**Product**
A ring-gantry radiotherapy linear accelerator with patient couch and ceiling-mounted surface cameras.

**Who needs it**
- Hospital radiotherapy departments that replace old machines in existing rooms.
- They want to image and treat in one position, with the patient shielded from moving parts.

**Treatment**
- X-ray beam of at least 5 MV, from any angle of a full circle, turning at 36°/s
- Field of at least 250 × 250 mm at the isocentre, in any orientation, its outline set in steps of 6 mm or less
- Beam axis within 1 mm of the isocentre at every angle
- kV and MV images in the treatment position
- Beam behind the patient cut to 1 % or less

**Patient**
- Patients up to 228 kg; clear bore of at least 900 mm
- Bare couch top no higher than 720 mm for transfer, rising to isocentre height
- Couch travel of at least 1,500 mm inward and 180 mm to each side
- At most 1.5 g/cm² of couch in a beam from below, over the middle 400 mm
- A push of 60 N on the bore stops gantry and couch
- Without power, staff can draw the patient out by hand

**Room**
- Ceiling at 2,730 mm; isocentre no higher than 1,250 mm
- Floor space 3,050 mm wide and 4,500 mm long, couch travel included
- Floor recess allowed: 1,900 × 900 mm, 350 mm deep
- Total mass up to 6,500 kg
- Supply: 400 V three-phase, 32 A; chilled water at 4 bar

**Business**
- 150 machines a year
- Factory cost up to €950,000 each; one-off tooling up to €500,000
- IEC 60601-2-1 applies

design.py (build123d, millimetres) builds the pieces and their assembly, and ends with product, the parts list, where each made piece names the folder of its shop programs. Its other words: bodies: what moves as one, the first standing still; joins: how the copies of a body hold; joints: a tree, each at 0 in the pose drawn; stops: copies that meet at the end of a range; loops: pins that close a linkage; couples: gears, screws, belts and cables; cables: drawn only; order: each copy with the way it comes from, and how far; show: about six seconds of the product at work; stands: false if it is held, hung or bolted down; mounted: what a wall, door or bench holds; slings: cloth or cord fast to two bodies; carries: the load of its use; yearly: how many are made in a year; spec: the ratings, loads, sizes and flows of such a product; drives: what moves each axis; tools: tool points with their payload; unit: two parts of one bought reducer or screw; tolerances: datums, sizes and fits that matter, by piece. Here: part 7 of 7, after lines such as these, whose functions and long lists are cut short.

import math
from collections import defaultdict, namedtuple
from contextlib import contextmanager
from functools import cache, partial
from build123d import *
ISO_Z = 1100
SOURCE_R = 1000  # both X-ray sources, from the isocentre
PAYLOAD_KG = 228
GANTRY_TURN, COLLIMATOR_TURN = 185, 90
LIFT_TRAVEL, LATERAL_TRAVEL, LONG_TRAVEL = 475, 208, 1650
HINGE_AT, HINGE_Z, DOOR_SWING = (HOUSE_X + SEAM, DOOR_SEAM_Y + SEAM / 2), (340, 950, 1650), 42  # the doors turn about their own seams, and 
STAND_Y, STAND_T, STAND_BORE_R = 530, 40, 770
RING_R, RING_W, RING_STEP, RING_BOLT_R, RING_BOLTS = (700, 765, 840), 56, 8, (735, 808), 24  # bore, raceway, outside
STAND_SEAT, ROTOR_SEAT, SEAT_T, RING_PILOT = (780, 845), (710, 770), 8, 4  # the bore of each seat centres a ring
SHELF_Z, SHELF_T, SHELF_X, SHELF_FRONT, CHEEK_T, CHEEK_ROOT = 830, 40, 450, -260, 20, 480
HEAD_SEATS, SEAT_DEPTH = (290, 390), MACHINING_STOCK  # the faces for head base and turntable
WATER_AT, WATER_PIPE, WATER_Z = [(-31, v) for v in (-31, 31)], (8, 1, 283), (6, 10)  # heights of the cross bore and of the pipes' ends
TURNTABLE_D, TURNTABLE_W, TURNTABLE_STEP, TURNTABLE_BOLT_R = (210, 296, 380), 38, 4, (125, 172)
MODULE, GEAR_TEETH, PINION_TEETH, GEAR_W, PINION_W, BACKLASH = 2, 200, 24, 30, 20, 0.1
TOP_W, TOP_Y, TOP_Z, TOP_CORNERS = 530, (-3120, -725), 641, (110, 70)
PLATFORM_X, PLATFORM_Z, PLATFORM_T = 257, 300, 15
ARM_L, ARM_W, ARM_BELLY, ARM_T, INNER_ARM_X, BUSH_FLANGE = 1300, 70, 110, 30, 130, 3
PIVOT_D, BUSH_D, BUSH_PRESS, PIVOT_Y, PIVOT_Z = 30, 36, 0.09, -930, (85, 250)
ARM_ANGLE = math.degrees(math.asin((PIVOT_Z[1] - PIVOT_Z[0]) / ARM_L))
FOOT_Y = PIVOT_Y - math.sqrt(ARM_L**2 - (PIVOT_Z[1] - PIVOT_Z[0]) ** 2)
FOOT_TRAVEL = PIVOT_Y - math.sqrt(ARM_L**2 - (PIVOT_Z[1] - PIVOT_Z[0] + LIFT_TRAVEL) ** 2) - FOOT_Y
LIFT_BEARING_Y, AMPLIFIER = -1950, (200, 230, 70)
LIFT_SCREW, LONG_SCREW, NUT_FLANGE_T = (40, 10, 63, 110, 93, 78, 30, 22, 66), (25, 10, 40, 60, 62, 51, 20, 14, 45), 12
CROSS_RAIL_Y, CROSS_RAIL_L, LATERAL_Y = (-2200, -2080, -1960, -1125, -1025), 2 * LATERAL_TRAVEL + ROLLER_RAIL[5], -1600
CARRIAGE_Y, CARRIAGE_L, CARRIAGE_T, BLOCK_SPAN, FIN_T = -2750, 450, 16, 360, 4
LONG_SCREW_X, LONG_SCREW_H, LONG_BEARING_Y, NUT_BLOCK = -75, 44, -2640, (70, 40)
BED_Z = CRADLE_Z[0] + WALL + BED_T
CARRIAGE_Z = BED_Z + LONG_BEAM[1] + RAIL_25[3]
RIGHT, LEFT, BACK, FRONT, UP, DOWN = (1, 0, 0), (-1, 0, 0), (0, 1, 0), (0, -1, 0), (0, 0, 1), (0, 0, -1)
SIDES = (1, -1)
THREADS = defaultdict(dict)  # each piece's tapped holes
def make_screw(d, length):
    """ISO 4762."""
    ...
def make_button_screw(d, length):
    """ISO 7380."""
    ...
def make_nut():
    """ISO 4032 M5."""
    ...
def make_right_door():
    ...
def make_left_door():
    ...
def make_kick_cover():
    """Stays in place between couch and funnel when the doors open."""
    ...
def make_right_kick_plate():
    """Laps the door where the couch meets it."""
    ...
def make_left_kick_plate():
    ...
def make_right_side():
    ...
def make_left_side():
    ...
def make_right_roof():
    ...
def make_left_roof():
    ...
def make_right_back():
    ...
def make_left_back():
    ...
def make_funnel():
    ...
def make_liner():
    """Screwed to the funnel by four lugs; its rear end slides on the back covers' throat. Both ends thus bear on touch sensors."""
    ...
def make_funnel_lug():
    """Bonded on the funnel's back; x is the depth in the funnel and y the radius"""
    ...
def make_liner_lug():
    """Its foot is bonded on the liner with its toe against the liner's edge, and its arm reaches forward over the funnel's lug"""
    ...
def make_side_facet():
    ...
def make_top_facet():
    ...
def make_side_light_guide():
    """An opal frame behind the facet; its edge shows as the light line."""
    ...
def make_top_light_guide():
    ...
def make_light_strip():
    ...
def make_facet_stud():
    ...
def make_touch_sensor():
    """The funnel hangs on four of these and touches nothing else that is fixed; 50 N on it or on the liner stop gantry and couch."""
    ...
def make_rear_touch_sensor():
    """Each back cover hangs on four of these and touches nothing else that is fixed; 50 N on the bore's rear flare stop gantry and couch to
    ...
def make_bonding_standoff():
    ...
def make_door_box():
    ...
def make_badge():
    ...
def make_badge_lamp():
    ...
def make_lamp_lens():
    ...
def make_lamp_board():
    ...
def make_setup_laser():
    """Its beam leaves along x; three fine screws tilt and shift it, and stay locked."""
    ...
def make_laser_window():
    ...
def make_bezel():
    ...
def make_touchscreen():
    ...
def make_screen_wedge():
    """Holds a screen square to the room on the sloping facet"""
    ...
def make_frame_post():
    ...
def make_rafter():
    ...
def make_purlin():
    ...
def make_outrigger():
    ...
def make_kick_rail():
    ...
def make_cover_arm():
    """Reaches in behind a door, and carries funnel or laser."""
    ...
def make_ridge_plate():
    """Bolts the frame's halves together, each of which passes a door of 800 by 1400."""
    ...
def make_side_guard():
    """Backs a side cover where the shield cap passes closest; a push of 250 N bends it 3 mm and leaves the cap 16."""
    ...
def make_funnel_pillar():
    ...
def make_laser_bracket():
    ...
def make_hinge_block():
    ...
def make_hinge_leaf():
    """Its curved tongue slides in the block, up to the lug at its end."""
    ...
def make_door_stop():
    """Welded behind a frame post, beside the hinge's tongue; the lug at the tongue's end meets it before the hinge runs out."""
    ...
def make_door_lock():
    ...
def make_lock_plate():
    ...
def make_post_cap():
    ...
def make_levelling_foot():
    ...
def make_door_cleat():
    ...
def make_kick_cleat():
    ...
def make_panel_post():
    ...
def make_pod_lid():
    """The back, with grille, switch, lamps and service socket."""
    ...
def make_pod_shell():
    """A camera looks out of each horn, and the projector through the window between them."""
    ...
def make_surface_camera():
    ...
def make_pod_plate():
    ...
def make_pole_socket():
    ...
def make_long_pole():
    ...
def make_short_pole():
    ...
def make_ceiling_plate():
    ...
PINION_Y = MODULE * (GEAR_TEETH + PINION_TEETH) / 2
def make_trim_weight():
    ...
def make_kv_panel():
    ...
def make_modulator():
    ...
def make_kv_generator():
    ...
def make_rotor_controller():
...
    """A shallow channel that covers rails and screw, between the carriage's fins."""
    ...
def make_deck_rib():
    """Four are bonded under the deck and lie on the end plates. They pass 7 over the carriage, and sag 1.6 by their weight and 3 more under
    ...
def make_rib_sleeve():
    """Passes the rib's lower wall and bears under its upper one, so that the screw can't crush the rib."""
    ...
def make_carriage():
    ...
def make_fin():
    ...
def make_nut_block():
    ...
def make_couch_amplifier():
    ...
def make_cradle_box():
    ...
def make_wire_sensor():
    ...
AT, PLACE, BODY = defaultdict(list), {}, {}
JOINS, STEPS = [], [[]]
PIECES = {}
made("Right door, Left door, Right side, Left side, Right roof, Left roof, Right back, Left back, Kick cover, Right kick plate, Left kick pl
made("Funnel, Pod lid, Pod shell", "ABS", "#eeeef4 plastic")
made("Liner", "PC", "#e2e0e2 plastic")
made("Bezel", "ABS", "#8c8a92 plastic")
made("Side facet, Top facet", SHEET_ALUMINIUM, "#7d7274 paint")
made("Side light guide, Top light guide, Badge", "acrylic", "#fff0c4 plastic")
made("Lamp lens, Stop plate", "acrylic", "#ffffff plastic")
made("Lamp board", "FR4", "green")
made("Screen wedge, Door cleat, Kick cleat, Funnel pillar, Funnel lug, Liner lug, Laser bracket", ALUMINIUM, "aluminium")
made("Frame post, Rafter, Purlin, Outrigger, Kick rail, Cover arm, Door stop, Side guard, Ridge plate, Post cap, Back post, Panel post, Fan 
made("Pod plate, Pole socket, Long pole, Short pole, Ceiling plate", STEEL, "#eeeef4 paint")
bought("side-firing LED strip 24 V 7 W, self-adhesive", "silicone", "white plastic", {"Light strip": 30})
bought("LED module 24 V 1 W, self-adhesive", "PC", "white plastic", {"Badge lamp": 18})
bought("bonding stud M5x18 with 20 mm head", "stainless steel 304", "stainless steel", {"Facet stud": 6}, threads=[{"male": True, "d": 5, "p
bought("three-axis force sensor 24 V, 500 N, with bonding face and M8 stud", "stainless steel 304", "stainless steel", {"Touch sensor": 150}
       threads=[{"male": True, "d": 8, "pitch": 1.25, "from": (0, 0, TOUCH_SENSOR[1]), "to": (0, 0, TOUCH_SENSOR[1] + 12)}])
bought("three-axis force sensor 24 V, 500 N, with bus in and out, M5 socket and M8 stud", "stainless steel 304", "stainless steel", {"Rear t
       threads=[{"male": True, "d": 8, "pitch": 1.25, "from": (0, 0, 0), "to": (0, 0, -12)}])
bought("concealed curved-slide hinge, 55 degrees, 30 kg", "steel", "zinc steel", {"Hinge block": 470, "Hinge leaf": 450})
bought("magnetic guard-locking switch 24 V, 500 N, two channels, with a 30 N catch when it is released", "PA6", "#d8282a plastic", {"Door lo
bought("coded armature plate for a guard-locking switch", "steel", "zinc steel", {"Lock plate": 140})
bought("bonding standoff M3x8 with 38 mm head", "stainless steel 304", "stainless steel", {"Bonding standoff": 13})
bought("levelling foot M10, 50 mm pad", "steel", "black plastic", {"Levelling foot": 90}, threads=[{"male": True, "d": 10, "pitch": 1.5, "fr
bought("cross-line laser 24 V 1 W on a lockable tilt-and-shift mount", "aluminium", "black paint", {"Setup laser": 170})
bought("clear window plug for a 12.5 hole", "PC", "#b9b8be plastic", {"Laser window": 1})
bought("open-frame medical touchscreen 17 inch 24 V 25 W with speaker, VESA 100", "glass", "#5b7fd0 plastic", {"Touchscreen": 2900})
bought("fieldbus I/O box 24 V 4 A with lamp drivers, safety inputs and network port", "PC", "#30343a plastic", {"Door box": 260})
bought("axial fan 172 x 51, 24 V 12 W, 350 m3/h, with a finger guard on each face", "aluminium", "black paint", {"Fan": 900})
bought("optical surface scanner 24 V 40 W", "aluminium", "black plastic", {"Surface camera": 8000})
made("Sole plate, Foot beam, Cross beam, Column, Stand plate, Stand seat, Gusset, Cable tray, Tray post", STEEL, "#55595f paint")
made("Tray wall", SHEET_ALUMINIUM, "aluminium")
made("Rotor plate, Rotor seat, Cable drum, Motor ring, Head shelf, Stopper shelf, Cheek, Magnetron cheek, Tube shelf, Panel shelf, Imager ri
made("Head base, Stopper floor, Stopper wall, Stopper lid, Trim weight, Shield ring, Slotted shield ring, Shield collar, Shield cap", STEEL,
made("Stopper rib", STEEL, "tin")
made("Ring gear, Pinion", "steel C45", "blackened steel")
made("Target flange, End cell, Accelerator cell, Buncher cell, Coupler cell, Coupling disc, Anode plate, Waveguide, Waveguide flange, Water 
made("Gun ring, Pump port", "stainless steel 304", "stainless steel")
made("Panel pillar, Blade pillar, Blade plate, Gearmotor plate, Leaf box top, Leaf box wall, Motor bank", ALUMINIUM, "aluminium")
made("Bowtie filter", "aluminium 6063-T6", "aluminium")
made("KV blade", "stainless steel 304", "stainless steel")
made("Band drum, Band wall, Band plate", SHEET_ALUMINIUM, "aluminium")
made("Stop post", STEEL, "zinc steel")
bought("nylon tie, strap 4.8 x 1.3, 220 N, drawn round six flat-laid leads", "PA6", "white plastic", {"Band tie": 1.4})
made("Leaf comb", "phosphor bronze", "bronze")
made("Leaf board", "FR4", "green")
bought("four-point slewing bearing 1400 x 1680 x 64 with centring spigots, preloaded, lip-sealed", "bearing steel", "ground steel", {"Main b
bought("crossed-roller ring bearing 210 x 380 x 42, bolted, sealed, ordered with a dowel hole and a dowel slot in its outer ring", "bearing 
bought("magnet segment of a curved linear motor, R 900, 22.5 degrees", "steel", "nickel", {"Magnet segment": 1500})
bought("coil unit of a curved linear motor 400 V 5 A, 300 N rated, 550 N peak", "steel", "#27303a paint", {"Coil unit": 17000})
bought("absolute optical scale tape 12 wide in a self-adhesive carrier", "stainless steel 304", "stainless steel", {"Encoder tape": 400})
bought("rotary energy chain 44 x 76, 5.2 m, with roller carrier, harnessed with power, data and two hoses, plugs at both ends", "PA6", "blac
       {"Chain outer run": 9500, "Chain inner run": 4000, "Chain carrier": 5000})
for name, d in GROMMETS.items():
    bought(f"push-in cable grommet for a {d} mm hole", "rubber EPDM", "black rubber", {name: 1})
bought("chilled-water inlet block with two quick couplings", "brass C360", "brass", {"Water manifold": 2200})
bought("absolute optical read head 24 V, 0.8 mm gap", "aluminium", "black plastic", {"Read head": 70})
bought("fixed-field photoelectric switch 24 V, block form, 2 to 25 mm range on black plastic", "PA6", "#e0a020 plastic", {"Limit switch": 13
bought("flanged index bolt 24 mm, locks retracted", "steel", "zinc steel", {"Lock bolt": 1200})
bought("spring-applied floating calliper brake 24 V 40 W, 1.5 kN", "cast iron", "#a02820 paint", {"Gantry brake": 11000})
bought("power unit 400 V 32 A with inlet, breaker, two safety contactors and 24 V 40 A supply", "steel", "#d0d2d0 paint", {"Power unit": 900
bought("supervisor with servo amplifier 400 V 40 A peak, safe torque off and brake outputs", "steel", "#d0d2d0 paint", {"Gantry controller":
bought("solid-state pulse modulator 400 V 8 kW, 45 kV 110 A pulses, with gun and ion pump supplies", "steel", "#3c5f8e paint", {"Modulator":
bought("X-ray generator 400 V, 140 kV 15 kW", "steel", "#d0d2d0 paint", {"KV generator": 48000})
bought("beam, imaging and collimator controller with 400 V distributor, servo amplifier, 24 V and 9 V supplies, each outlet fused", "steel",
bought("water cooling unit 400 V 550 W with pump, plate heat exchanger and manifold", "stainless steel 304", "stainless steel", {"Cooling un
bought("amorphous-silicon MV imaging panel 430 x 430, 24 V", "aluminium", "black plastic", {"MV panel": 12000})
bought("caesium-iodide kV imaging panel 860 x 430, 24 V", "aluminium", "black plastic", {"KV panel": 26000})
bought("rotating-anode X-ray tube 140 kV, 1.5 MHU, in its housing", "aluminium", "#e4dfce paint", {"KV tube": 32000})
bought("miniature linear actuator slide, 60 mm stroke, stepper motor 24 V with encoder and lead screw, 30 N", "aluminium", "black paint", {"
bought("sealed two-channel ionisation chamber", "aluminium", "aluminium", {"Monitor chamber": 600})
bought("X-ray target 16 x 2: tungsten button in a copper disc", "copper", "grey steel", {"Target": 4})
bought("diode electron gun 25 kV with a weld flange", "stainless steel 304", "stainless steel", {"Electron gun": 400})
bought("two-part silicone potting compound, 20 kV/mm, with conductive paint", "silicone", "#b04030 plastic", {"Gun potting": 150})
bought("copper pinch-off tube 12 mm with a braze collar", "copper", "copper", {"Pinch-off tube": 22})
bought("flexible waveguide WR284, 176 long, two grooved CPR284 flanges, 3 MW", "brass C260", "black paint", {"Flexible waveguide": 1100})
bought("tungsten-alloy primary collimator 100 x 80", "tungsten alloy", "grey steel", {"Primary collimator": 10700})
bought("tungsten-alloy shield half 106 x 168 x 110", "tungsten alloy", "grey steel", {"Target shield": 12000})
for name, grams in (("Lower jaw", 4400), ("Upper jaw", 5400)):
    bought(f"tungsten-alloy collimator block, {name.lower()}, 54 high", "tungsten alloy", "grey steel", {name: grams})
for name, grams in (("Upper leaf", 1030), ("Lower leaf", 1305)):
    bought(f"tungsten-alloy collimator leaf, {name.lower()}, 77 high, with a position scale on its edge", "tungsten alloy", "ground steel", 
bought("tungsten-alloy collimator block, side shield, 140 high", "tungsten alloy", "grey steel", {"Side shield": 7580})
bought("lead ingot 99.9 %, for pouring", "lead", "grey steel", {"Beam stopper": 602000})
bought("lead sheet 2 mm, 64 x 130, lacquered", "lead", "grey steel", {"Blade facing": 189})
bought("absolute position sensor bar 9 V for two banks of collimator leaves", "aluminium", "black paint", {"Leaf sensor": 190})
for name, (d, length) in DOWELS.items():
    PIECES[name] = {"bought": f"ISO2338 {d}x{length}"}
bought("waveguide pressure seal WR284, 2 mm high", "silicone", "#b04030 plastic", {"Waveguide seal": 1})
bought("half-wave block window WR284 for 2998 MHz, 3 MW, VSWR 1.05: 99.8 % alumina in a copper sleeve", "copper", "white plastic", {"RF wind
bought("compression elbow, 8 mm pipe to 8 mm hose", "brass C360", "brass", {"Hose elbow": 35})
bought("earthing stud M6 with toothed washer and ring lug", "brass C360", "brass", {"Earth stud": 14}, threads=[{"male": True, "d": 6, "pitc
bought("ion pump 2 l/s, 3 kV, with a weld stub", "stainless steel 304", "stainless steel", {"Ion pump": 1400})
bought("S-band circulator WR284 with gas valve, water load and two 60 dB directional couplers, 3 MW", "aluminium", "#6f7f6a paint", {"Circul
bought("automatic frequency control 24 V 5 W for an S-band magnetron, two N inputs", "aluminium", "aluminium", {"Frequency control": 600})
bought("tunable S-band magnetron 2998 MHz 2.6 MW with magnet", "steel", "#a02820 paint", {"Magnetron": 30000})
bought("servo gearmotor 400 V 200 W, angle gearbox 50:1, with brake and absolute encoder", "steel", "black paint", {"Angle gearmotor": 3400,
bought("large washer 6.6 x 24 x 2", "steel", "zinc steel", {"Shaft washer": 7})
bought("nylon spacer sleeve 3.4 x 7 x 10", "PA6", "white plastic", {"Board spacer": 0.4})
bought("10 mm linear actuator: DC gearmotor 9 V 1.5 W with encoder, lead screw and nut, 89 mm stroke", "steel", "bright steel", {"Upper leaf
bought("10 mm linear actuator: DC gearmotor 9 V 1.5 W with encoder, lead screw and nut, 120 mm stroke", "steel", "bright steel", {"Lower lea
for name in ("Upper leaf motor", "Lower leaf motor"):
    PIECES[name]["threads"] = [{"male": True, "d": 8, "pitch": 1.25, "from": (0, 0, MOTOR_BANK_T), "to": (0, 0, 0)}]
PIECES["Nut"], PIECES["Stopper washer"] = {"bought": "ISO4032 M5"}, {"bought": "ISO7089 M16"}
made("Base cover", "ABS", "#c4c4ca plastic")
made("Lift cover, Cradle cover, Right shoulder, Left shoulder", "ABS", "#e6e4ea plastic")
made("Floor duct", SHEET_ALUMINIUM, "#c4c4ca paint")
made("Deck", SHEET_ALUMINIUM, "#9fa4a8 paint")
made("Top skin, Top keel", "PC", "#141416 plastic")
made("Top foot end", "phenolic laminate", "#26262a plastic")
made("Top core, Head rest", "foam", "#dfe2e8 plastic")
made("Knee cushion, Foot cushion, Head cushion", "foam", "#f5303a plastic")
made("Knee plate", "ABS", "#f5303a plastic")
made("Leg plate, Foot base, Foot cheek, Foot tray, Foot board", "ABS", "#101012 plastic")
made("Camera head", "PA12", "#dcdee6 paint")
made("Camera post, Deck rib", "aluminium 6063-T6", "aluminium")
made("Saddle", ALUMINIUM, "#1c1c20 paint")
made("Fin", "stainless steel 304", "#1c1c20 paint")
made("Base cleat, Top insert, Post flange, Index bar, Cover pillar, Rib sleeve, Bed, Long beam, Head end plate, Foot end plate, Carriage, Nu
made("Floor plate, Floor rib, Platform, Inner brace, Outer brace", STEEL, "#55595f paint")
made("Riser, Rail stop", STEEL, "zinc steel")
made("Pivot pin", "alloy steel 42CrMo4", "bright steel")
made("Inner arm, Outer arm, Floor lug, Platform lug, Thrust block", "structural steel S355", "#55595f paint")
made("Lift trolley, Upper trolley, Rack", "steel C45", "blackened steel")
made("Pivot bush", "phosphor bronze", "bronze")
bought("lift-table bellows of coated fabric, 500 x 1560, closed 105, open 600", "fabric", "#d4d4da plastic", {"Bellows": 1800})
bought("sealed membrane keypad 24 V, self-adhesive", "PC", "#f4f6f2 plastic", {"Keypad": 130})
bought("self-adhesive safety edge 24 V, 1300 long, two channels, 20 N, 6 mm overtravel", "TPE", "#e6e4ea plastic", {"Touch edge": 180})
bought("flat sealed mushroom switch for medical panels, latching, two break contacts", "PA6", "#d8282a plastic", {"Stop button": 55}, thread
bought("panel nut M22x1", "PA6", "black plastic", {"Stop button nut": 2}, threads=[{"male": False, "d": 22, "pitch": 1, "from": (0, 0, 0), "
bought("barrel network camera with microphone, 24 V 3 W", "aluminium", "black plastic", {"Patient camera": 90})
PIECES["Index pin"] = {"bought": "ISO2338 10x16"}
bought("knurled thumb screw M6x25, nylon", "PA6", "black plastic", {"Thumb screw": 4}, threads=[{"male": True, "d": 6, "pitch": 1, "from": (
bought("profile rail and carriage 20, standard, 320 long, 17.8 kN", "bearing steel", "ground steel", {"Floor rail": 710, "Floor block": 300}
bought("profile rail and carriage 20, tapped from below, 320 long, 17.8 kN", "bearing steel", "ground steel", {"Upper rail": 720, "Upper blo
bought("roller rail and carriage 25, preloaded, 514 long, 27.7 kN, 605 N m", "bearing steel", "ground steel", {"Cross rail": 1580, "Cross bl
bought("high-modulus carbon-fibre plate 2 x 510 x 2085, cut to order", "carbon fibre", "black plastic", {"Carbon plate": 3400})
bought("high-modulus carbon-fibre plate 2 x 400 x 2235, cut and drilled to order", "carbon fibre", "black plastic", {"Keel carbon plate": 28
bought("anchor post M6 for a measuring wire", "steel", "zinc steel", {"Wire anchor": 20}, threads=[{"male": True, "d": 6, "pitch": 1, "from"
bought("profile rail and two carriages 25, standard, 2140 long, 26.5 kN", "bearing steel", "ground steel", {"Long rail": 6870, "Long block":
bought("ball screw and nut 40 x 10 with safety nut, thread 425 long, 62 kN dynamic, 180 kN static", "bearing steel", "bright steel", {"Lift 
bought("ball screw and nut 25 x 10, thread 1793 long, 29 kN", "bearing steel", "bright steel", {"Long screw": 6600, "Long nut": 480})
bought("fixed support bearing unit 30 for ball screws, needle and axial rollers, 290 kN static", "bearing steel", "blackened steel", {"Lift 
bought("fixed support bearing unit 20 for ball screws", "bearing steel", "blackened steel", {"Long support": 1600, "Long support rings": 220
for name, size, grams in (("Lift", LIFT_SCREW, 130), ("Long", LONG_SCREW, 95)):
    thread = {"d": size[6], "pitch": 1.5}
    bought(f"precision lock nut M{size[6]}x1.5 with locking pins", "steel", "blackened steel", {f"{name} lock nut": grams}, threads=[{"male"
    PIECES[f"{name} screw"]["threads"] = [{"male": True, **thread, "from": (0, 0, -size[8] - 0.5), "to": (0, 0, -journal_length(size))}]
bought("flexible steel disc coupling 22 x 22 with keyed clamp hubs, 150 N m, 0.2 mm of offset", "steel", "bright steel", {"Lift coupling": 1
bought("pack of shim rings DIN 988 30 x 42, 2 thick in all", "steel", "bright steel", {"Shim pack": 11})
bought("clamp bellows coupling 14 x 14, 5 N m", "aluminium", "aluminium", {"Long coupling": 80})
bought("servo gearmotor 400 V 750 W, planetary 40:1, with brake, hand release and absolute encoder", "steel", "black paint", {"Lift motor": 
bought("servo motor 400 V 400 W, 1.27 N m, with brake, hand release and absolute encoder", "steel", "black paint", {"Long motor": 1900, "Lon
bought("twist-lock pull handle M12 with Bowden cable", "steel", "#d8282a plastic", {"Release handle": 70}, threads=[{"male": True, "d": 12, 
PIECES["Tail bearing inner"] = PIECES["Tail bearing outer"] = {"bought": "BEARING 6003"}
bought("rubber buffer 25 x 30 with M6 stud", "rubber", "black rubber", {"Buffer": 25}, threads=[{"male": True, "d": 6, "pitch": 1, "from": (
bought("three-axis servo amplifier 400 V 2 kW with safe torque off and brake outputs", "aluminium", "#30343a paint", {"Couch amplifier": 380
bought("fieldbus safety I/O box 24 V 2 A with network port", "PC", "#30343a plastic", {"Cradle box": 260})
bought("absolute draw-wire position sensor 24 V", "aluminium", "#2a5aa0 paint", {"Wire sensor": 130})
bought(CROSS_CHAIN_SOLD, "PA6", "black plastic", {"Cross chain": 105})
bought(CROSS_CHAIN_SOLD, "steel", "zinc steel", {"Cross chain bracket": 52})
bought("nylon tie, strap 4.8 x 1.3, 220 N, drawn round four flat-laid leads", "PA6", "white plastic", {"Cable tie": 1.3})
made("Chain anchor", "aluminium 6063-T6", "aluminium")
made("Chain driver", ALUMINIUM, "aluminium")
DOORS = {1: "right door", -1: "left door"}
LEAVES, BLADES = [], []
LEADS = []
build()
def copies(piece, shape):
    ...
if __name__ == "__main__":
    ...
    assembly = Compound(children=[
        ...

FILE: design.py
        *copies("Leaf box wall", make_leaf_box_wall()),  # Leaf box wall
        *copies("Leaf comb", make_leaf_comb()),  # Leaf comb
        *copies("Leaf sensor", make_leaf_sensor()),  # Leaf sensor
        *copies("Side shield", make_side_shield()),  # Side shield
        *copies("Small dowel", make_small_dowel()),  # Small dowel
        *copies("Leaf box top", make_leaf_box_top()),  # Leaf box top
        *copies("Lower jaw", make_lower_jaw()),  # Lower jaw
        *copies("Upper jaw", make_upper_jaw()),  # Upper jaw
        *copies("Upper leaf", make_upper_leaf()),  # Upper leaf
        *copies("Upper leaf nut", make_upper_leaf_nut()),  # Upper leaf nut
        *copies("Upper leaf motor", make_upper_leaf_motor()),  # Upper leaf motor
        *copies("Lower leaf", make_lower_leaf()),  # Lower leaf
        *copies("Lower leaf nut", make_lower_leaf_nut()),  # Lower leaf nut
        *copies("Lower leaf motor", make_lower_leaf_motor()),  # Lower leaf motor
        *copies("Motor bank", make_motor_bank()),  # Motor bank
        *copies("Board spacer", make_board_spacer()),  # Board spacer
        *copies("Leaf board", make_leaf_board()),  # Leaf board
        *copies("KV tube", make_kv_tube()),  # KV tube
        *copies("Bowtie filter", make_bowtie_filter()),  # Bowtie filter
        *copies("Blade pillar", make_blade_pillar()),  # Blade pillar
        *copies("Blade plate", make_blade_plate()),  # Blade plate
        *copies("Blade slide", make_blade_slide()),  # Blade slide
        *copies("Blade table", make_blade_table()),  # Blade table
        *copies("KV blade", make_kv_blade()),  # KV blade
        *copies("Blade facing", make_blade_facing()),  # Blade facing
        *copies("KV panel", make_kv_panel()),  # KV panel
        *copies("Modulator", make_modulator()),  # Modulator
        *copies("Rotor controller", make_rotor_controller()),  # Rotor controller
        *copies("KV generator", make_kv_generator()),  # KV generator
        *copies("Cooling unit", make_cooling_unit()),  # Cooling unit
        *copies("Trim weight", make_trim_weight()),  # Trim weight
        *copies("Rafter", make_rafter()),  # Rafter
        *copies("Frame post", make_frame_post()),  # Frame post
        *copies("Post cap", make_post_cap()),  # Post cap
        *copies("Outrigger", make_outrigger()),  # Outrigger
        *copies("Panel post", make_panel_post()),  # Panel post
        *copies("Cover arm", make_cover_arm()),  # Cover arm
        *copies("Door stop", make_door_stop()),  # Door stop
        *copies("Purlin", make_purlin()),  # Purlin
        *copies("Side guard", make_side_guard()),  # Side guard
        *copies("Levelling foot", make_levelling_foot()),  # Levelling foot
        *copies("Ridge plate", make_ridge_plate()),  # Ridge plate
        *copies("Kick rail", make_kick_rail()),  # Kick rail
        *copies("Laser bracket", make_laser_bracket()),  # Laser bracket
        *copies("Setup laser", make_setup_laser()),  # Setup laser
        *copies("Door box", make_door_box()),  # Door box
        *copies("Door lock", make_door_lock()),  # Door lock
        *copies("Hinge block", make_hinge_block()),  # Hinge block
        *copies("Hinge leaf", make_hinge_leaf()),  # Hinge leaf
        *copies("Right door", make_right_door()),  # Right door
        *copies("Right kick plate", make_right_kick_plate()),  # Right kick plate
        *copies("Door cleat", make_door_cleat()),  # Door cleat
        *copies("Lock plate", make_lock_plate()),  # Lock plate
        *copies("Top light guide", make_top_light_guide()),  # Top light guide
        *copies("Light strip", make_light_strip()),  # Light strip
        *copies("Top facet", make_top_facet()),  # Top facet
        *copies("Facet stud", make_facet_stud()),  # Facet stud
        *copies("Nut", make_nut()),  # Nut
        *copies("Side light guide", make_side_light_guide()),  # Side light guide
        *copies("Side facet", make_side_facet()),  # Side facet
        *copies("Touchscreen", make_touchscreen()),  # Touchscreen
        *copies("Bezel", make_bezel()),  # Bezel
        *copies("Screen wedge", make_screen_wedge()),  # Screen wedge
        *copies("Left door", make_left_door()),  # Left door
        *copies("Left kick plate", make_left_kick_plate()),  # Left kick plate
        *copies("Kick cover", make_kick_cover()),  # Kick cover
        *copies("Kick cleat", make_kick_cleat()),  # Kick cleat
        *copies("Funnel", make_funnel()),  # Funnel
        *copies("Badge", make_badge()),  # Badge
        *copies("Badge lamp", make_badge_lamp()),  # Badge lamp
        *copies("Lamp lens", make_lamp_lens()),  # Lamp lens
        *copies("Bonding standoff", make_bonding_standoff()),  # Bonding standoff
        *copies("Lamp board", make_lamp_board()),  # Lamp board
        *copies("Touch sensor", make_touch_sensor()),  # Touch sensor
        *copies("Rear touch sensor", make_rear_touch_sensor()),  # Rear touch sensor
        *copies("Funnel pillar", make_funnel_pillar()),  # Funnel pillar
        *copies("Laser window", make_laser_window()),  # Laser window
        *copies("Liner", make_liner()),  # Liner
        *copies("Funnel lug", make_funnel_lug()),  # Funnel lug
        *copies("Liner lug", make_liner_lug()),  # Liner lug
        *copies("Right side", make_right_side()),  # Right side
        *copies("Right roof", make_right_roof()),  # Right roof
        *copies("Left side", make_left_side()),  # Left side
        *copies("Left roof", make_left_roof()),  # Left roof
        *copies("Right back", make_right_back()),  # Right back
        *copies("Left back", make_left_back()),  # Left back
        *copies("Floor plate", make_floor_plate()),  # Floor plate
        *copies("Floor lug", make_floor_lug()),  # Floor lug
        *copies("Thrust block", make_thrust_block()),  # Thrust block
        *copies("Floor rib", make_floor_rib()),  # Floor rib
        *copies("Floor duct", make_floor_duct()),  # Floor duct
        *copies("Floor rail", make_floor_rail()),  # Floor rail
        *copies("Floor block", make_floor_block()),  # Floor block
        *copies("Lift trolley", make_lift_trolley()),  # Lift trolley
        *copies("Lift screw", make_lift_screw()),  # Lift screw
        *copies("Lift nut", make_lift_nut()),  # Lift nut
        *copies("Lift support", make_lift_support()),  # Lift support
        *copies("Lift support rings", make_lift_support_rings()),  # Lift support rings
        *copies("Lift lock nut", make_lift_lock_nut()),  # Lift lock nut
        *copies("Lift coupling", make_lift_coupling()),  # Lift coupling
        *copies("Lift motor plate", make_lift_motor_plate()),  # Lift motor plate
        *copies("Lift motor", make_lift_motor()),  # Lift motor
        *copies("Lift motor shaft", make_lift_motor_shaft()),  # Lift motor shaft
        *copies("Couch amplifier", make_couch_amplifier()),  # Couch amplifier
        *copies("Wire sensor", make_wire_sensor()),  # Wire sensor
        *copies("Outer brace", make_outer_brace()),  # Outer brace
        *copies("Outer arm", make_outer_arm()),  # Outer arm
        *copies("Pivot bush", make_pivot_bush()),  # Pivot bush
        *copies("Inner brace", make_inner_brace()),  # Inner brace
        *copies("Inner arm", make_inner_arm()),  # Inner arm
        *copies("Upper trolley", make_upper_trolley()),  # Upper trolley
        *copies("Upper rail", make_upper_rail()),  # Upper rail
        *copies("Upper block", make_upper_block()),  # Upper block
        *copies("Platform lug", make_platform_lug()),  # Platform lug
        *copies("Pivot pin", make_pivot_pin()),  # Pivot pin
        *copies("Shim pack", make_shim_pack()),  # Shim pack
        *copies("Base cover", make_base_cover()),  # Base cover
        *copies("Base cleat", make_base_cleat()),  # Base cleat
        *copies("Bellows", make_bellows()),  # Bellows
        *copies("Platform", make_platform()),  # Platform
        *copies("Cross rail", make_cross_rail()),  # Cross rail
        *copies("Cross block", make_cross_block()),  # Cross block
        *copies("Rail stop", make_rail_stop()),  # Rail stop
        *copies("Rack", make_rack()),  # Rack
        *copies("Cross chain", make_cross_chain()),  # Cross chain
        *copies("Cross chain bracket", make_cross_chain_bracket()),  # Cross chain bracket
        *copies("Chain anchor", make_chain_anchor()),  # Chain anchor
        *copies("Chain driver", make_chain_driver()),  # Chain driver
        *copies("Cable tie", make_cable_tie()),  # Cable tie
        *copies("Cover pillar", make_cover_pillar()),  # Cover pillar
        *copies("Lift cover", make_lift_cover()),  # Lift cover
        *copies("Riser", make_riser()),  # Riser
        *copies("Bed", make_bed()),  # Bed
        *copies("Wire anchor", make_wire_anchor()),  # Wire anchor
        *copies("Cradle box", make_cradle_box()),  # Cradle box
        *copies("Long beam", make_long_beam()),  # Long beam
        *copies("Long rail", make_long_rail()),  # Long rail
        *copies("Long block", make_long_block()),  # Long block
        *copies("Nut block", make_nut_block()),  # Nut block
        *copies("Long screw", make_long_screw()),  # Long screw
        *copies("Long nut", make_long_nut()),  # Long nut
        *copies("Long support", make_long_support()),  # Long support
        *copies("Long support rings", make_long_support_rings()),  # Long support rings
        *copies("Long lock nut", make_long_lock_nut()),  # Long lock nut
        *copies("Long coupling", make_long_coupling()),  # Long coupling
        *copies("Long motor plate", make_long_motor_plate()),  # Long motor plate
        *copies("Long motor", make_long_motor()),  # Long motor
        *copies("Long motor shaft", make_long_motor_shaft()),  # Long motor shaft
        *copies("Foot end plate", make_foot_end_plate()),  # Foot end plate
        *copies("Buffer", make_buffer()),  # Buffer
        *copies("Head end plate", make_head_end_plate()),  # Head end plate
        *copies("Tail bearing outer", make_tail_bearing_outer()),  # Tail bearing outer
        *copies("Tail bearing inner", make_tail_bearing_inner()),  # Tail bearing inner
        *copies("Carriage", make_carriage()),  # Carriage
        *copies("Fin", make_fin()),  # Fin
        *copies("Cradle cover", make_cradle_cover()),  # Cradle cover
        *copies("Keypad", make_keypad()),  # Keypad
        *copies("Touch edge", make_touch_edge()),  # Touch edge
        *copies("Stop plate", make_stop_plate()),  # Stop plate
        *copies("Stop button", make_stop_button()),  # Stop button
        *copies("Stop button nut", make_stop_button_nut()),  # Stop button nut
        *copies("Release handle", make_release_handle()),  # Release handle
        *copies("Right shoulder", make_right_shoulder()),  # Right shoulder
        *copies("Left shoulder", make_left_shoulder()),  # Left shoulder
        *copies("Deck", make_deck()),  # Deck
        *copies("Deck rib", make_deck_rib()),  # Deck rib
        *copies("Rib sleeve", make_rib_sleeve()),  # Rib sleeve
        *copies("Top keel", make_top_keel()),  # Top keel
        *copies("Keel carbon plate", make_keel_carbon_plate()),  # Keel carbon plate
        *copies("Top insert", make_top_insert()),  # Top insert
        *copies("Top core", make_top_core()),  # Top core
        *copies("Carbon plate", make_carbon_plate()),  # Carbon plate
        *copies("Top skin", make_top_skin()),  # Top skin
        *copies("Top foot end", make_top_foot_end()),  # Top foot end
        *copies("Saddle", make_saddle()),  # Saddle
        *copies("Post flange", make_post_flange()),  # Post flange
        *copies("Camera post", make_camera_post()),  # Camera post
        *copies("Camera head", make_camera_head()),  # Camera head
        *copies("Patient camera", make_patient_camera()),  # Patient camera
        *copies("Index bar", make_index_bar()),  # Index bar
        *copies("Index pin", make_index_pin()),  # Index pin
        *copies("Leg plate", make_leg_plate()),  # Leg plate
        *copies("Knee plate", make_knee_plate()),  # Knee plate
        *copies("Knee cushion", make_knee_cushion()),  # Knee cushion
        *copies("Foot base", make_foot_base()),  # Foot base
        *copies("Foot tray", make_foot_tray()),  # Foot tray
        *copies("Thumb screw", make_thumb_screw()),  # Thumb screw
        *copies("Foot board", make_foot_board()),  # Foot board
        *copies("Foot cheek", make_foot_cheek()),  # Foot cheek
        *copies("Foot cushion", make_foot_cushion()),  # Foot cushion
        *copies("Head rest", make_head_rest()),  # Head rest
        *copies("Head cushion", make_head_cushion()),  # Head cushion
        *copies("Pod plate", make_pod_plate()),  # Pod plate
        *copies("Long pole", make_long_pole()),  # Long pole
        *copies("Pole socket", make_pole_socket()),  # Pole socket
        *copies("Ceiling plate", make_ceiling_plate()),  # Ceiling plate
        *copies("Pod lid", make_pod_lid()),  # Pod lid
        *copies("Surface camera", make_surface_camera()),  # Surface camera
        *copies("Pod shell", make_pod_shell()),  # Pod shell
        *copies("Short pole", make_short_pole()),  # Short pole
        *copies("Button screw M4x10", make_button_screw(4, 10)),  # Button screw M4x10
        *copies("Button screw M4x12", make_button_screw(4, 12)),  # Button screw M4x12
        *copies("Button screw M5x16", make_button_screw(5, 16)),  # Button screw M5x16
        *copies("Button screw M6x12", make_button_screw(6, 12)),  # Button screw M6x12
        *copies("Button screw M6x16", make_button_screw(6, 16)),  # Button screw M6x16
        *copies("Button screw M6x20", make_button_screw(6, 20)),  # Button screw M6x20
        *copies("Button screw M6x35", make_button_screw(6, 35)),  # Button screw M6x35
        *copies("Button screw M6x60", make_button_screw(6, 60)),  # Button screw M6x60
        *copies("Button screw M8x20", make_button_screw(8, 20)),  # Button screw M8x20
        *copies("Screw M3x6", make_screw(3, 6)),  # Screw M3x6
        *copies("Screw M3x8", make_screw(3, 8)),  # Screw M3x8
        *copies("Screw M3x20", make_screw(3, 20)),  # Screw M3x20
        *copies("Screw M4x8", make_screw(4, 8)),  # Screw M4x8
        *copies("Screw M4x12", make_screw(4, 12)),  # Screw M4x12
        *copies("Screw M4x20", make_screw(4, 20)),  # Screw M4x20
        *copies("Screw M4x40", make_screw(4, 40)),  # Screw M4x40
        *copies("Screw M4x50", make_screw(4, 50)),  # Screw M4x50
        *copies("Screw M5x16", make_screw(5, 16)),  # Screw M5x16
        *copies("Screw M5x20", make_screw(5, 20)),  # Screw M5x20
        *copies("Screw M5x25", make_screw(5, 25)),  # Screw M5x25
        *copies("Screw M5x30", make_screw(5, 30)),  # Screw M5x30
        *copies("Screw M5x35", make_screw(5, 35)),  # Screw M5x35
        *copies("Screw M5x40", make_screw(5, 40)),  # Screw M5x40
        *copies("Screw M5x45", make_screw(5, 45)),  # Screw M5x45
        *copies("Screw M5x60", make_screw(5, 60)),  # Screw M5x60
        *copies("Screw M6x16", make_screw(6, 16)),  # Screw M6x16
        *copies("Screw M6x20", make_screw(6, 20)),  # Screw M6x20
        *copies("Screw M6x25", make_screw(6, 25)),  # Screw M6x25
        *copies("Screw M6x30", make_screw(6, 30)),  # Screw M6x30
        *copies("Screw M6x35", make_screw(6, 35)),  # Screw M6x35
        *copies("Screw M6x45", make_screw(6, 45)),  # Screw M6x45
        *copies("Screw M6x50", make_screw(6, 50)),  # Screw M6x50
        *copies("Screw M6x90", make_screw(6, 90)),  # Screw M6x90
        *copies("Screw M6x120", make_screw(6, 120)),  # Screw M6x120
        *copies("Screw M8x20", make_screw(8, 20)),  # Screw M8x20
        *copies("Screw M8x25", make_screw(8, 25)),  # Screw M8x25
        *copies("Screw M8x35", make_screw(8, 35)),  # Screw M8x35
        *copies("Screw M8x45", make_screw(8, 45)),  # Screw M8x45
        *copies("Screw M8x50", make_screw(8, 50)),  # Screw M8x50
        *copies("Screw M8x80", make_screw(8, 80)),  # Screw M8x80
        *copies("Screw M8x85", make_screw(8, 85)),  # Screw M8x85
        *copies("Screw M8x120", make_screw(8, 120)),  # Screw M8x120
        *copies("Screw M10x25", make_screw(10, 25)),  # Screw M10x25
        *copies("Screw M10x30", make_screw(10, 30)),  # Screw M10x30
        *copies("Screw M10x35", make_screw(10, 35)),  # Screw M10x35
        *copies("Screw M10x40", make_screw(10, 40)),  # Screw M10x40
        *copies("Screw M10x45", make_screw(10, 45)),  # Screw M10x45
        *copies("Screw M10x80", make_screw(10, 80)),  # Screw M10x80
        *copies("Screw M12x20", make_screw(12, 20)),  # Screw M12x20
        *copies("Screw M12x45", make_screw(12, 45)),  # Screw M12x45
        *copies("Screw M12x130", make_screw(12, 130)),  # Screw M12x130
        *copies("Screw M12x140", make_screw(12, 140)),  # Screw M12x140
        *copies("Screw M12x160", make_screw(12, 160)),  # Screw M12x160
        *copies("Screw M12x180", make_screw(12, 180)),  # Screw M12x180
        *copies("Screw M16x50", make_screw(16, 50)),  # Screw M16x50
        *copies("Screw M16x80", make_screw(16, 80)),  # Screw M16x80
        *copies("Screw M16x300", make_screw(16, 300)),  # Screw M16x300
    ])

for piece, threads in THREADS.items():
    PIECES[piece]["threads"] = [*PIECES[piece].get("threads", ()), *threads.values()]
PIECES["Button screw M5x16"]["finish"] = "#b9b8be paint"


def joint(name, kind, parent, body, at, axis, span=None, **more):
    return {"name": name, "type": kind, "on": parent, "moves": body, "at": tuple(at), "axis": axis, **({"range": list(span)} if span else {}), **more}


def withdrawn(one):
    """A leaf crosses the whole field once the leaf that faces it is drawn back."""
    facing = next(other for other in LEAVES if other["layer"] == one["layer"] and other["axis"] != one["axis"] and abs(other["angle"] + one["angle"]) < 0.01)
    return {facing["name"]: facing["range"][1]}


def leaf_field(shift, width):
    """Leaf travels for a slot that slants across the field; shift and width are shares of the field."""
    moves = {}
    for one in LEAVES:
        side, travel = one["axis"][0], one["range"][1] - one["range"][0]
        moves[one["name"]] = round(travel * (side * shift + one["angle"] / 70 + width / 2) - one["tip"], 1)
    return moves


ARM_SWING = math.degrees(math.asin((PIVOT_Z[1] - PIVOT_Z[0] + LIFT_TRAVEL) / ARM_L)) - ARM_ANGLE
PINION_R = MODULE * PINION_TEETH / 2
WATER_IN, WATER_OUT = ((*at, ISO_Z + SOURCE_R + WATER_Z[1] + WATER_PIPE[2] - 5) for at in WATER_AT)

product = {
    "name": "Ring-gantry radiotherapy linear accelerator",
    "yearly": 150,
    "pieces": PIECES,
    "bodies": {body: [copy for copy in BODY if BODY[copy] == body] for body in dict.fromkeys(BODY.values())},
    "joins": JOINS,
    "joints": [
        joint("gantry", "hinge", "frame", "rotor", (0, STAND_Y - SEAT_T - RING_W / 2, ISO_Z), BACK, (-GANTRY_TURN, GANTRY_TURN)),
        joint("collimator", "hinge", "rotor", "collimator", (0, 0, ISO_Z + SHELF_Z + SEAT_DEPTH - TURNTABLE_W / 2), UP, (-COLLIMATOR_TURN, COLLIMATOR_TURN)),
        joint("couch lift", "slide", "frame", "platform", (0, PIVOT_Y, PIVOT_Z[1]), UP, (0, LIFT_TRAVEL)),
        joint("couch lateral", "slide", "platform", "cradle", (0, CROSS_RAIL_Y[1], PLATFORM_Z + PLATFORM_T), RIGHT, (-LATERAL_TRAVEL, LATERAL_TRAVEL)),
        # Lower down the top would meet the funnel; the controller allows this stroke only at treatment height, and with the top in the bore it holds the couch to 180 each way.
        joint("couch longitudinal", "slide", "cradle", "top", (0, CARRIAGE_Y, CARRIAGE_Z), BACK, (0, LONG_TRAVEL), after={"couch lift": 350}),
        joint("collimator pinion", "hinge", "rotor", "collimator pinion", (0, PINION_Y, ISO_Z + SHELF_Z), UP),
        joint("lift trolley", "slide", "frame", "lift trolley", (0, FOOT_Y, PIVOT_Z[0]), BACK, (0, FOOT_TRAVEL)),
        joint("lift screw", "hinge", "frame", "lift screw", (0, LIFT_BEARING_Y, PIVOT_Z[0]), BACK),
        joint("inner arms", "hinge", "platform", "inner arms", (0, PIVOT_Y, PIVOT_Z[1]), RIGHT, (0, ARM_SWING)),
        joint("outer arms", "hinge", "frame", "outer arms", (0, PIVOT_Y, PIVOT_Z[0]), LEFT, (0, ARM_SWING)),
        joint("upper trolley", "slide", "platform", "upper trolley", (0, FOOT_Y, PIVOT_Z[1]), BACK, (0, FOOT_TRAVEL)),
        joint("lateral pinion", "hinge", "cradle", "lateral pinion", (0, LATERAL_Y, BED_Z), UP),
        joint("long screw", "hinge", "cradle", "long screw", (LONG_SCREW_X, LONG_BEARING_Y, BED_Z + LONG_SCREW_H), BACK),
        *(joint(door, "hinge", "frame", door, (s * HINGE_AT[0], HINGE_AT[1], HINGE_Z[1]), (0, 0, s), (0, DOOR_SWING)) for s, door in DOORS.items()),
        *(joint(one["name"], "slide", "rotor", one["name"], PLACE[one["by"][1]].position, one["axis"], one["range"]) for one in BLADES),
        *(joint(one["name"], "slide", "collimator", one["name"], PLACE[one["by"][1]].position, one["axis"], one["range"], after=withdrawn(one)) for one in LEAVES),
    ],
    "stops": [
        *({"joint": door, "at": at, "between": [f"{piece}-{k}", f"Hinge leaf-{k}"]} for door, k in zip(DOORS.values(), (1, 1 + len(HINGE_Z)))
          for at, piece in ((0, "Hinge block"), (DOOR_SWING, "Door stop"))),
        *({"joint": "couch longitudinal", "at": at, "between": ["Carriage-1", f"Buffer-{k + 1}"]} for k, at in enumerate((0, LONG_TRAVEL))),
        *({"joint": "couch lateral", "at": s * LATERAL_TRAVEL, "between": ["Cross block-1", f"Rail stop-{k + 1}"]} for k, s in enumerate(SIDES)),
    ],
    "loops": [
        {"between": ["inner arms", "lift trolley"], "at": (0, FOOT_Y, PIVOT_Z[0]), "axis": RIGHT},
        {"between": ["outer arms", "upper trolley"], "at": (0, FOOT_Y, PIVOT_Z[1]), "axis": RIGHT},
        {"between": ["outer arms", "inner arms"], "at": (0, (PIVOT_Y + FOOT_Y) / 2, sum(PIVOT_Z) / 2), "axis": RIGHT},
    ],
    "couples": [
        {"follows": "collimator pinion", "drive": "collimator", "ratio": -GEAR_TEETH / PINION_TEETH, "between": ["Pinion-1", "Ring gear-1"]},
        {"follows": "lateral pinion", "drive": "couch lateral", "ratio": -math.degrees(1 / PINION_R), "between": ["Pinion-2", "Rack-1"]},
        {"follows": "lift screw", "drive": "lift trolley", "ratio": -360 / LIFT_SCREW[1], "between": ["Lift screw-1", "Lift nut-1"], "unit": True},
        {"follows": "long screw", "drive": "couch longitudinal", "ratio": -360 / LONG_SCREW[1], "between": ["Long screw-1", "Long nut-1"], "unit": True},
    ],
    "slings": [["Bellows-1", "frame", "platform"]],
    "drives": [
        {"joint": "gantry", "by": ["Coil unit-1", "Magnet segment-2"], "rated": 1090, "peak": 2000, "speed": 36, "brake": True},
        {"joint": "collimator", "by": ["Angle gearmotor-1", "Angle gearmotor shaft-1"], "rated": 200, "peak": 400, "speed": 15, "brake": True},
        {"joint": "couch lift", "by": ["Lift motor-1", "Lift motor shaft-1"], "rated": 6200, "peak": 9000, "speed": 35, "brake": True},  # force at the lowest point, mean speed
        {"joint": "couch lateral", "by": ["Angle gearmotor-2", "Angle gearmotor shaft-2"], "rated": 1000, "peak": 2000, "speed": 40, "brake": True},
        {"joint": "couch longitudinal", "by": ["Long motor-1", "Long motor shaft-1"], "rated": 700, "peak": 2000, "speed": 100, "brake": True},
        *({"joint": one["name"], "by": one["by"], "rated": 30, "peak": 40, "speed": 30} for one in BLADES),
        *({"joint": one["name"], "by": one["by"], "rated": 15, "peak": 30, "speed": 22} for one in LEAVES),
    ],
    # Rails: 400 V 3-phase 32 A from the wall to the power unit's inlet, and through its two safety contactors to the gantry controller, which feeds the
    #   rotor (25 A, by the wind-up chain) and the couch amplifier (6 A, by the floor duct). 24 V 40 A from the power unit for brakes, sensors, doors and couch.
    #   On the rotor the controller makes 24 V 15 A for imagers and blades, and 9 V 28 A for the four leaf boards. The ceiling cameras take 24 V 2 A through their poles.
    # Earth: stand, rotor, couch base and cradle each have a stud with its own lead. Only 24 V reaches the doors, the top and the ceiling cameras.
    # Gantry controller: four coil units (9 mm leads, 9 A peak each); two brakes, read heads, limit switches and fans (5 mm leads); both door boxes (8 mm);
    #   one bus through the eight rear touch sensors (4 mm); the console, with the room's door switch and wall stop buttons (10 mm).
    # Door boxes: touchscreens (6 mm), light strips (3 mm), lamp boards, set-up lasers, badge lamp, four touch sensors and two door locks (4 mm).
    #   A touch on funnel, liner or back covers stops gantry and couch, and leaves only the way back; an open door drops the safety contactors.
    # Rotor controller: modulator, kV generator and cooling unit (14 and 10 mm); both panels (8 mm); monitor chamber (6 mm); collimator gearmotor with its
    #   brake and encoder (8 mm hybrid); four blade slides (4 mm); four leaf boards (7 mm, 7 A), each with a 1 mm ribbon to every leaf motor and encoder of its bank;
    #   both leaf sensors (3 mm), whose readings must agree with the encoders or the beam is cut.
    # Modulator: magnetron (16 mm) and its tuner (5 mm), gun and ion pump (8 mm), and the frequency control (5 mm, 24 V and the tuner's error signal),
    #   which has a coaxial lead from each of the circulator's couplers (6 mm). kV generator: the tube's two poles (16 mm) and its anode stator (8 mm).
    # Couch amplifier: lift motor (10 mm hybrid), lateral and longitudinal motors (8 mm hybrid), each with brake and encoder; two wire sensors (4 mm); cradle box (8 mm).
    #   The leads of both stage motors, of the cradle box and of the cradle's earth stud cross the lateral stage in the cross chain, and are tied at both its ends.
    # Cradle box: keypads, third wire sensor, patient camera, and both stop buttons, whose two channels drop the safety contactors (4 mm).
    #   Both touch edges (4 mm) stop the couch and back it off. The couch moves only while a key is held. Without power, the red handle under its tail frees the top.
    # Water: manifold, chain, cooling unit; from there magnetron, circulator, all cells of the accelerator and target in series. Air enters under the skirt and leaves by the fans.
    "cables": LEADS,
    "tools": [{"on": "Top skin-1", "at": (0, TOP_Y[1] - 950, TOP_Z), "payload_kg": PAYLOAD_KG}],
    "carries": [{"on": ["Top skin-1"], "newtons": round(9.81 * PAYLOAD_KG)}],
    "tolerances": {"together": [["Leaf box top", "Ring gear"], ["Leaf box top", "Leaf box wall"]]},
    "order": STEPS[0],
    "show": [
        {"move": {"couch lift": 350}, "seconds": 1.2},
        {"move": {"couch longitudinal": 1250, "couch lateral": 60}, "seconds": 1.5},
        {"move": {"gantry": -180, **{one["name"]: -20 for one in BLADES}}, "seconds": 1.2},
        {"move": {"gantry": 0, "collimator": 45, **leaf_field(-0.2, 0.25)}, "seconds": 1.2},
        {"move": {"couch longitudinal": 0, "couch lateral": 0}, "seconds": 1.2},
    ],
    "stands": False,
    # Anchors in floor and ceiling hold these; they go with the building and are left out
    "mounted": [copy for copy in PLACE if copy.startswith(("Sole plate", "Floor plate", "Ceiling plate"))],
    "spec": {
        "grams": 4800000,
        "volts": 400,
        "flows": [{"of": "water", "bar": 4, "in": WATER_IN, "out": WATER_OUT, "bore": 5}],
    },
}
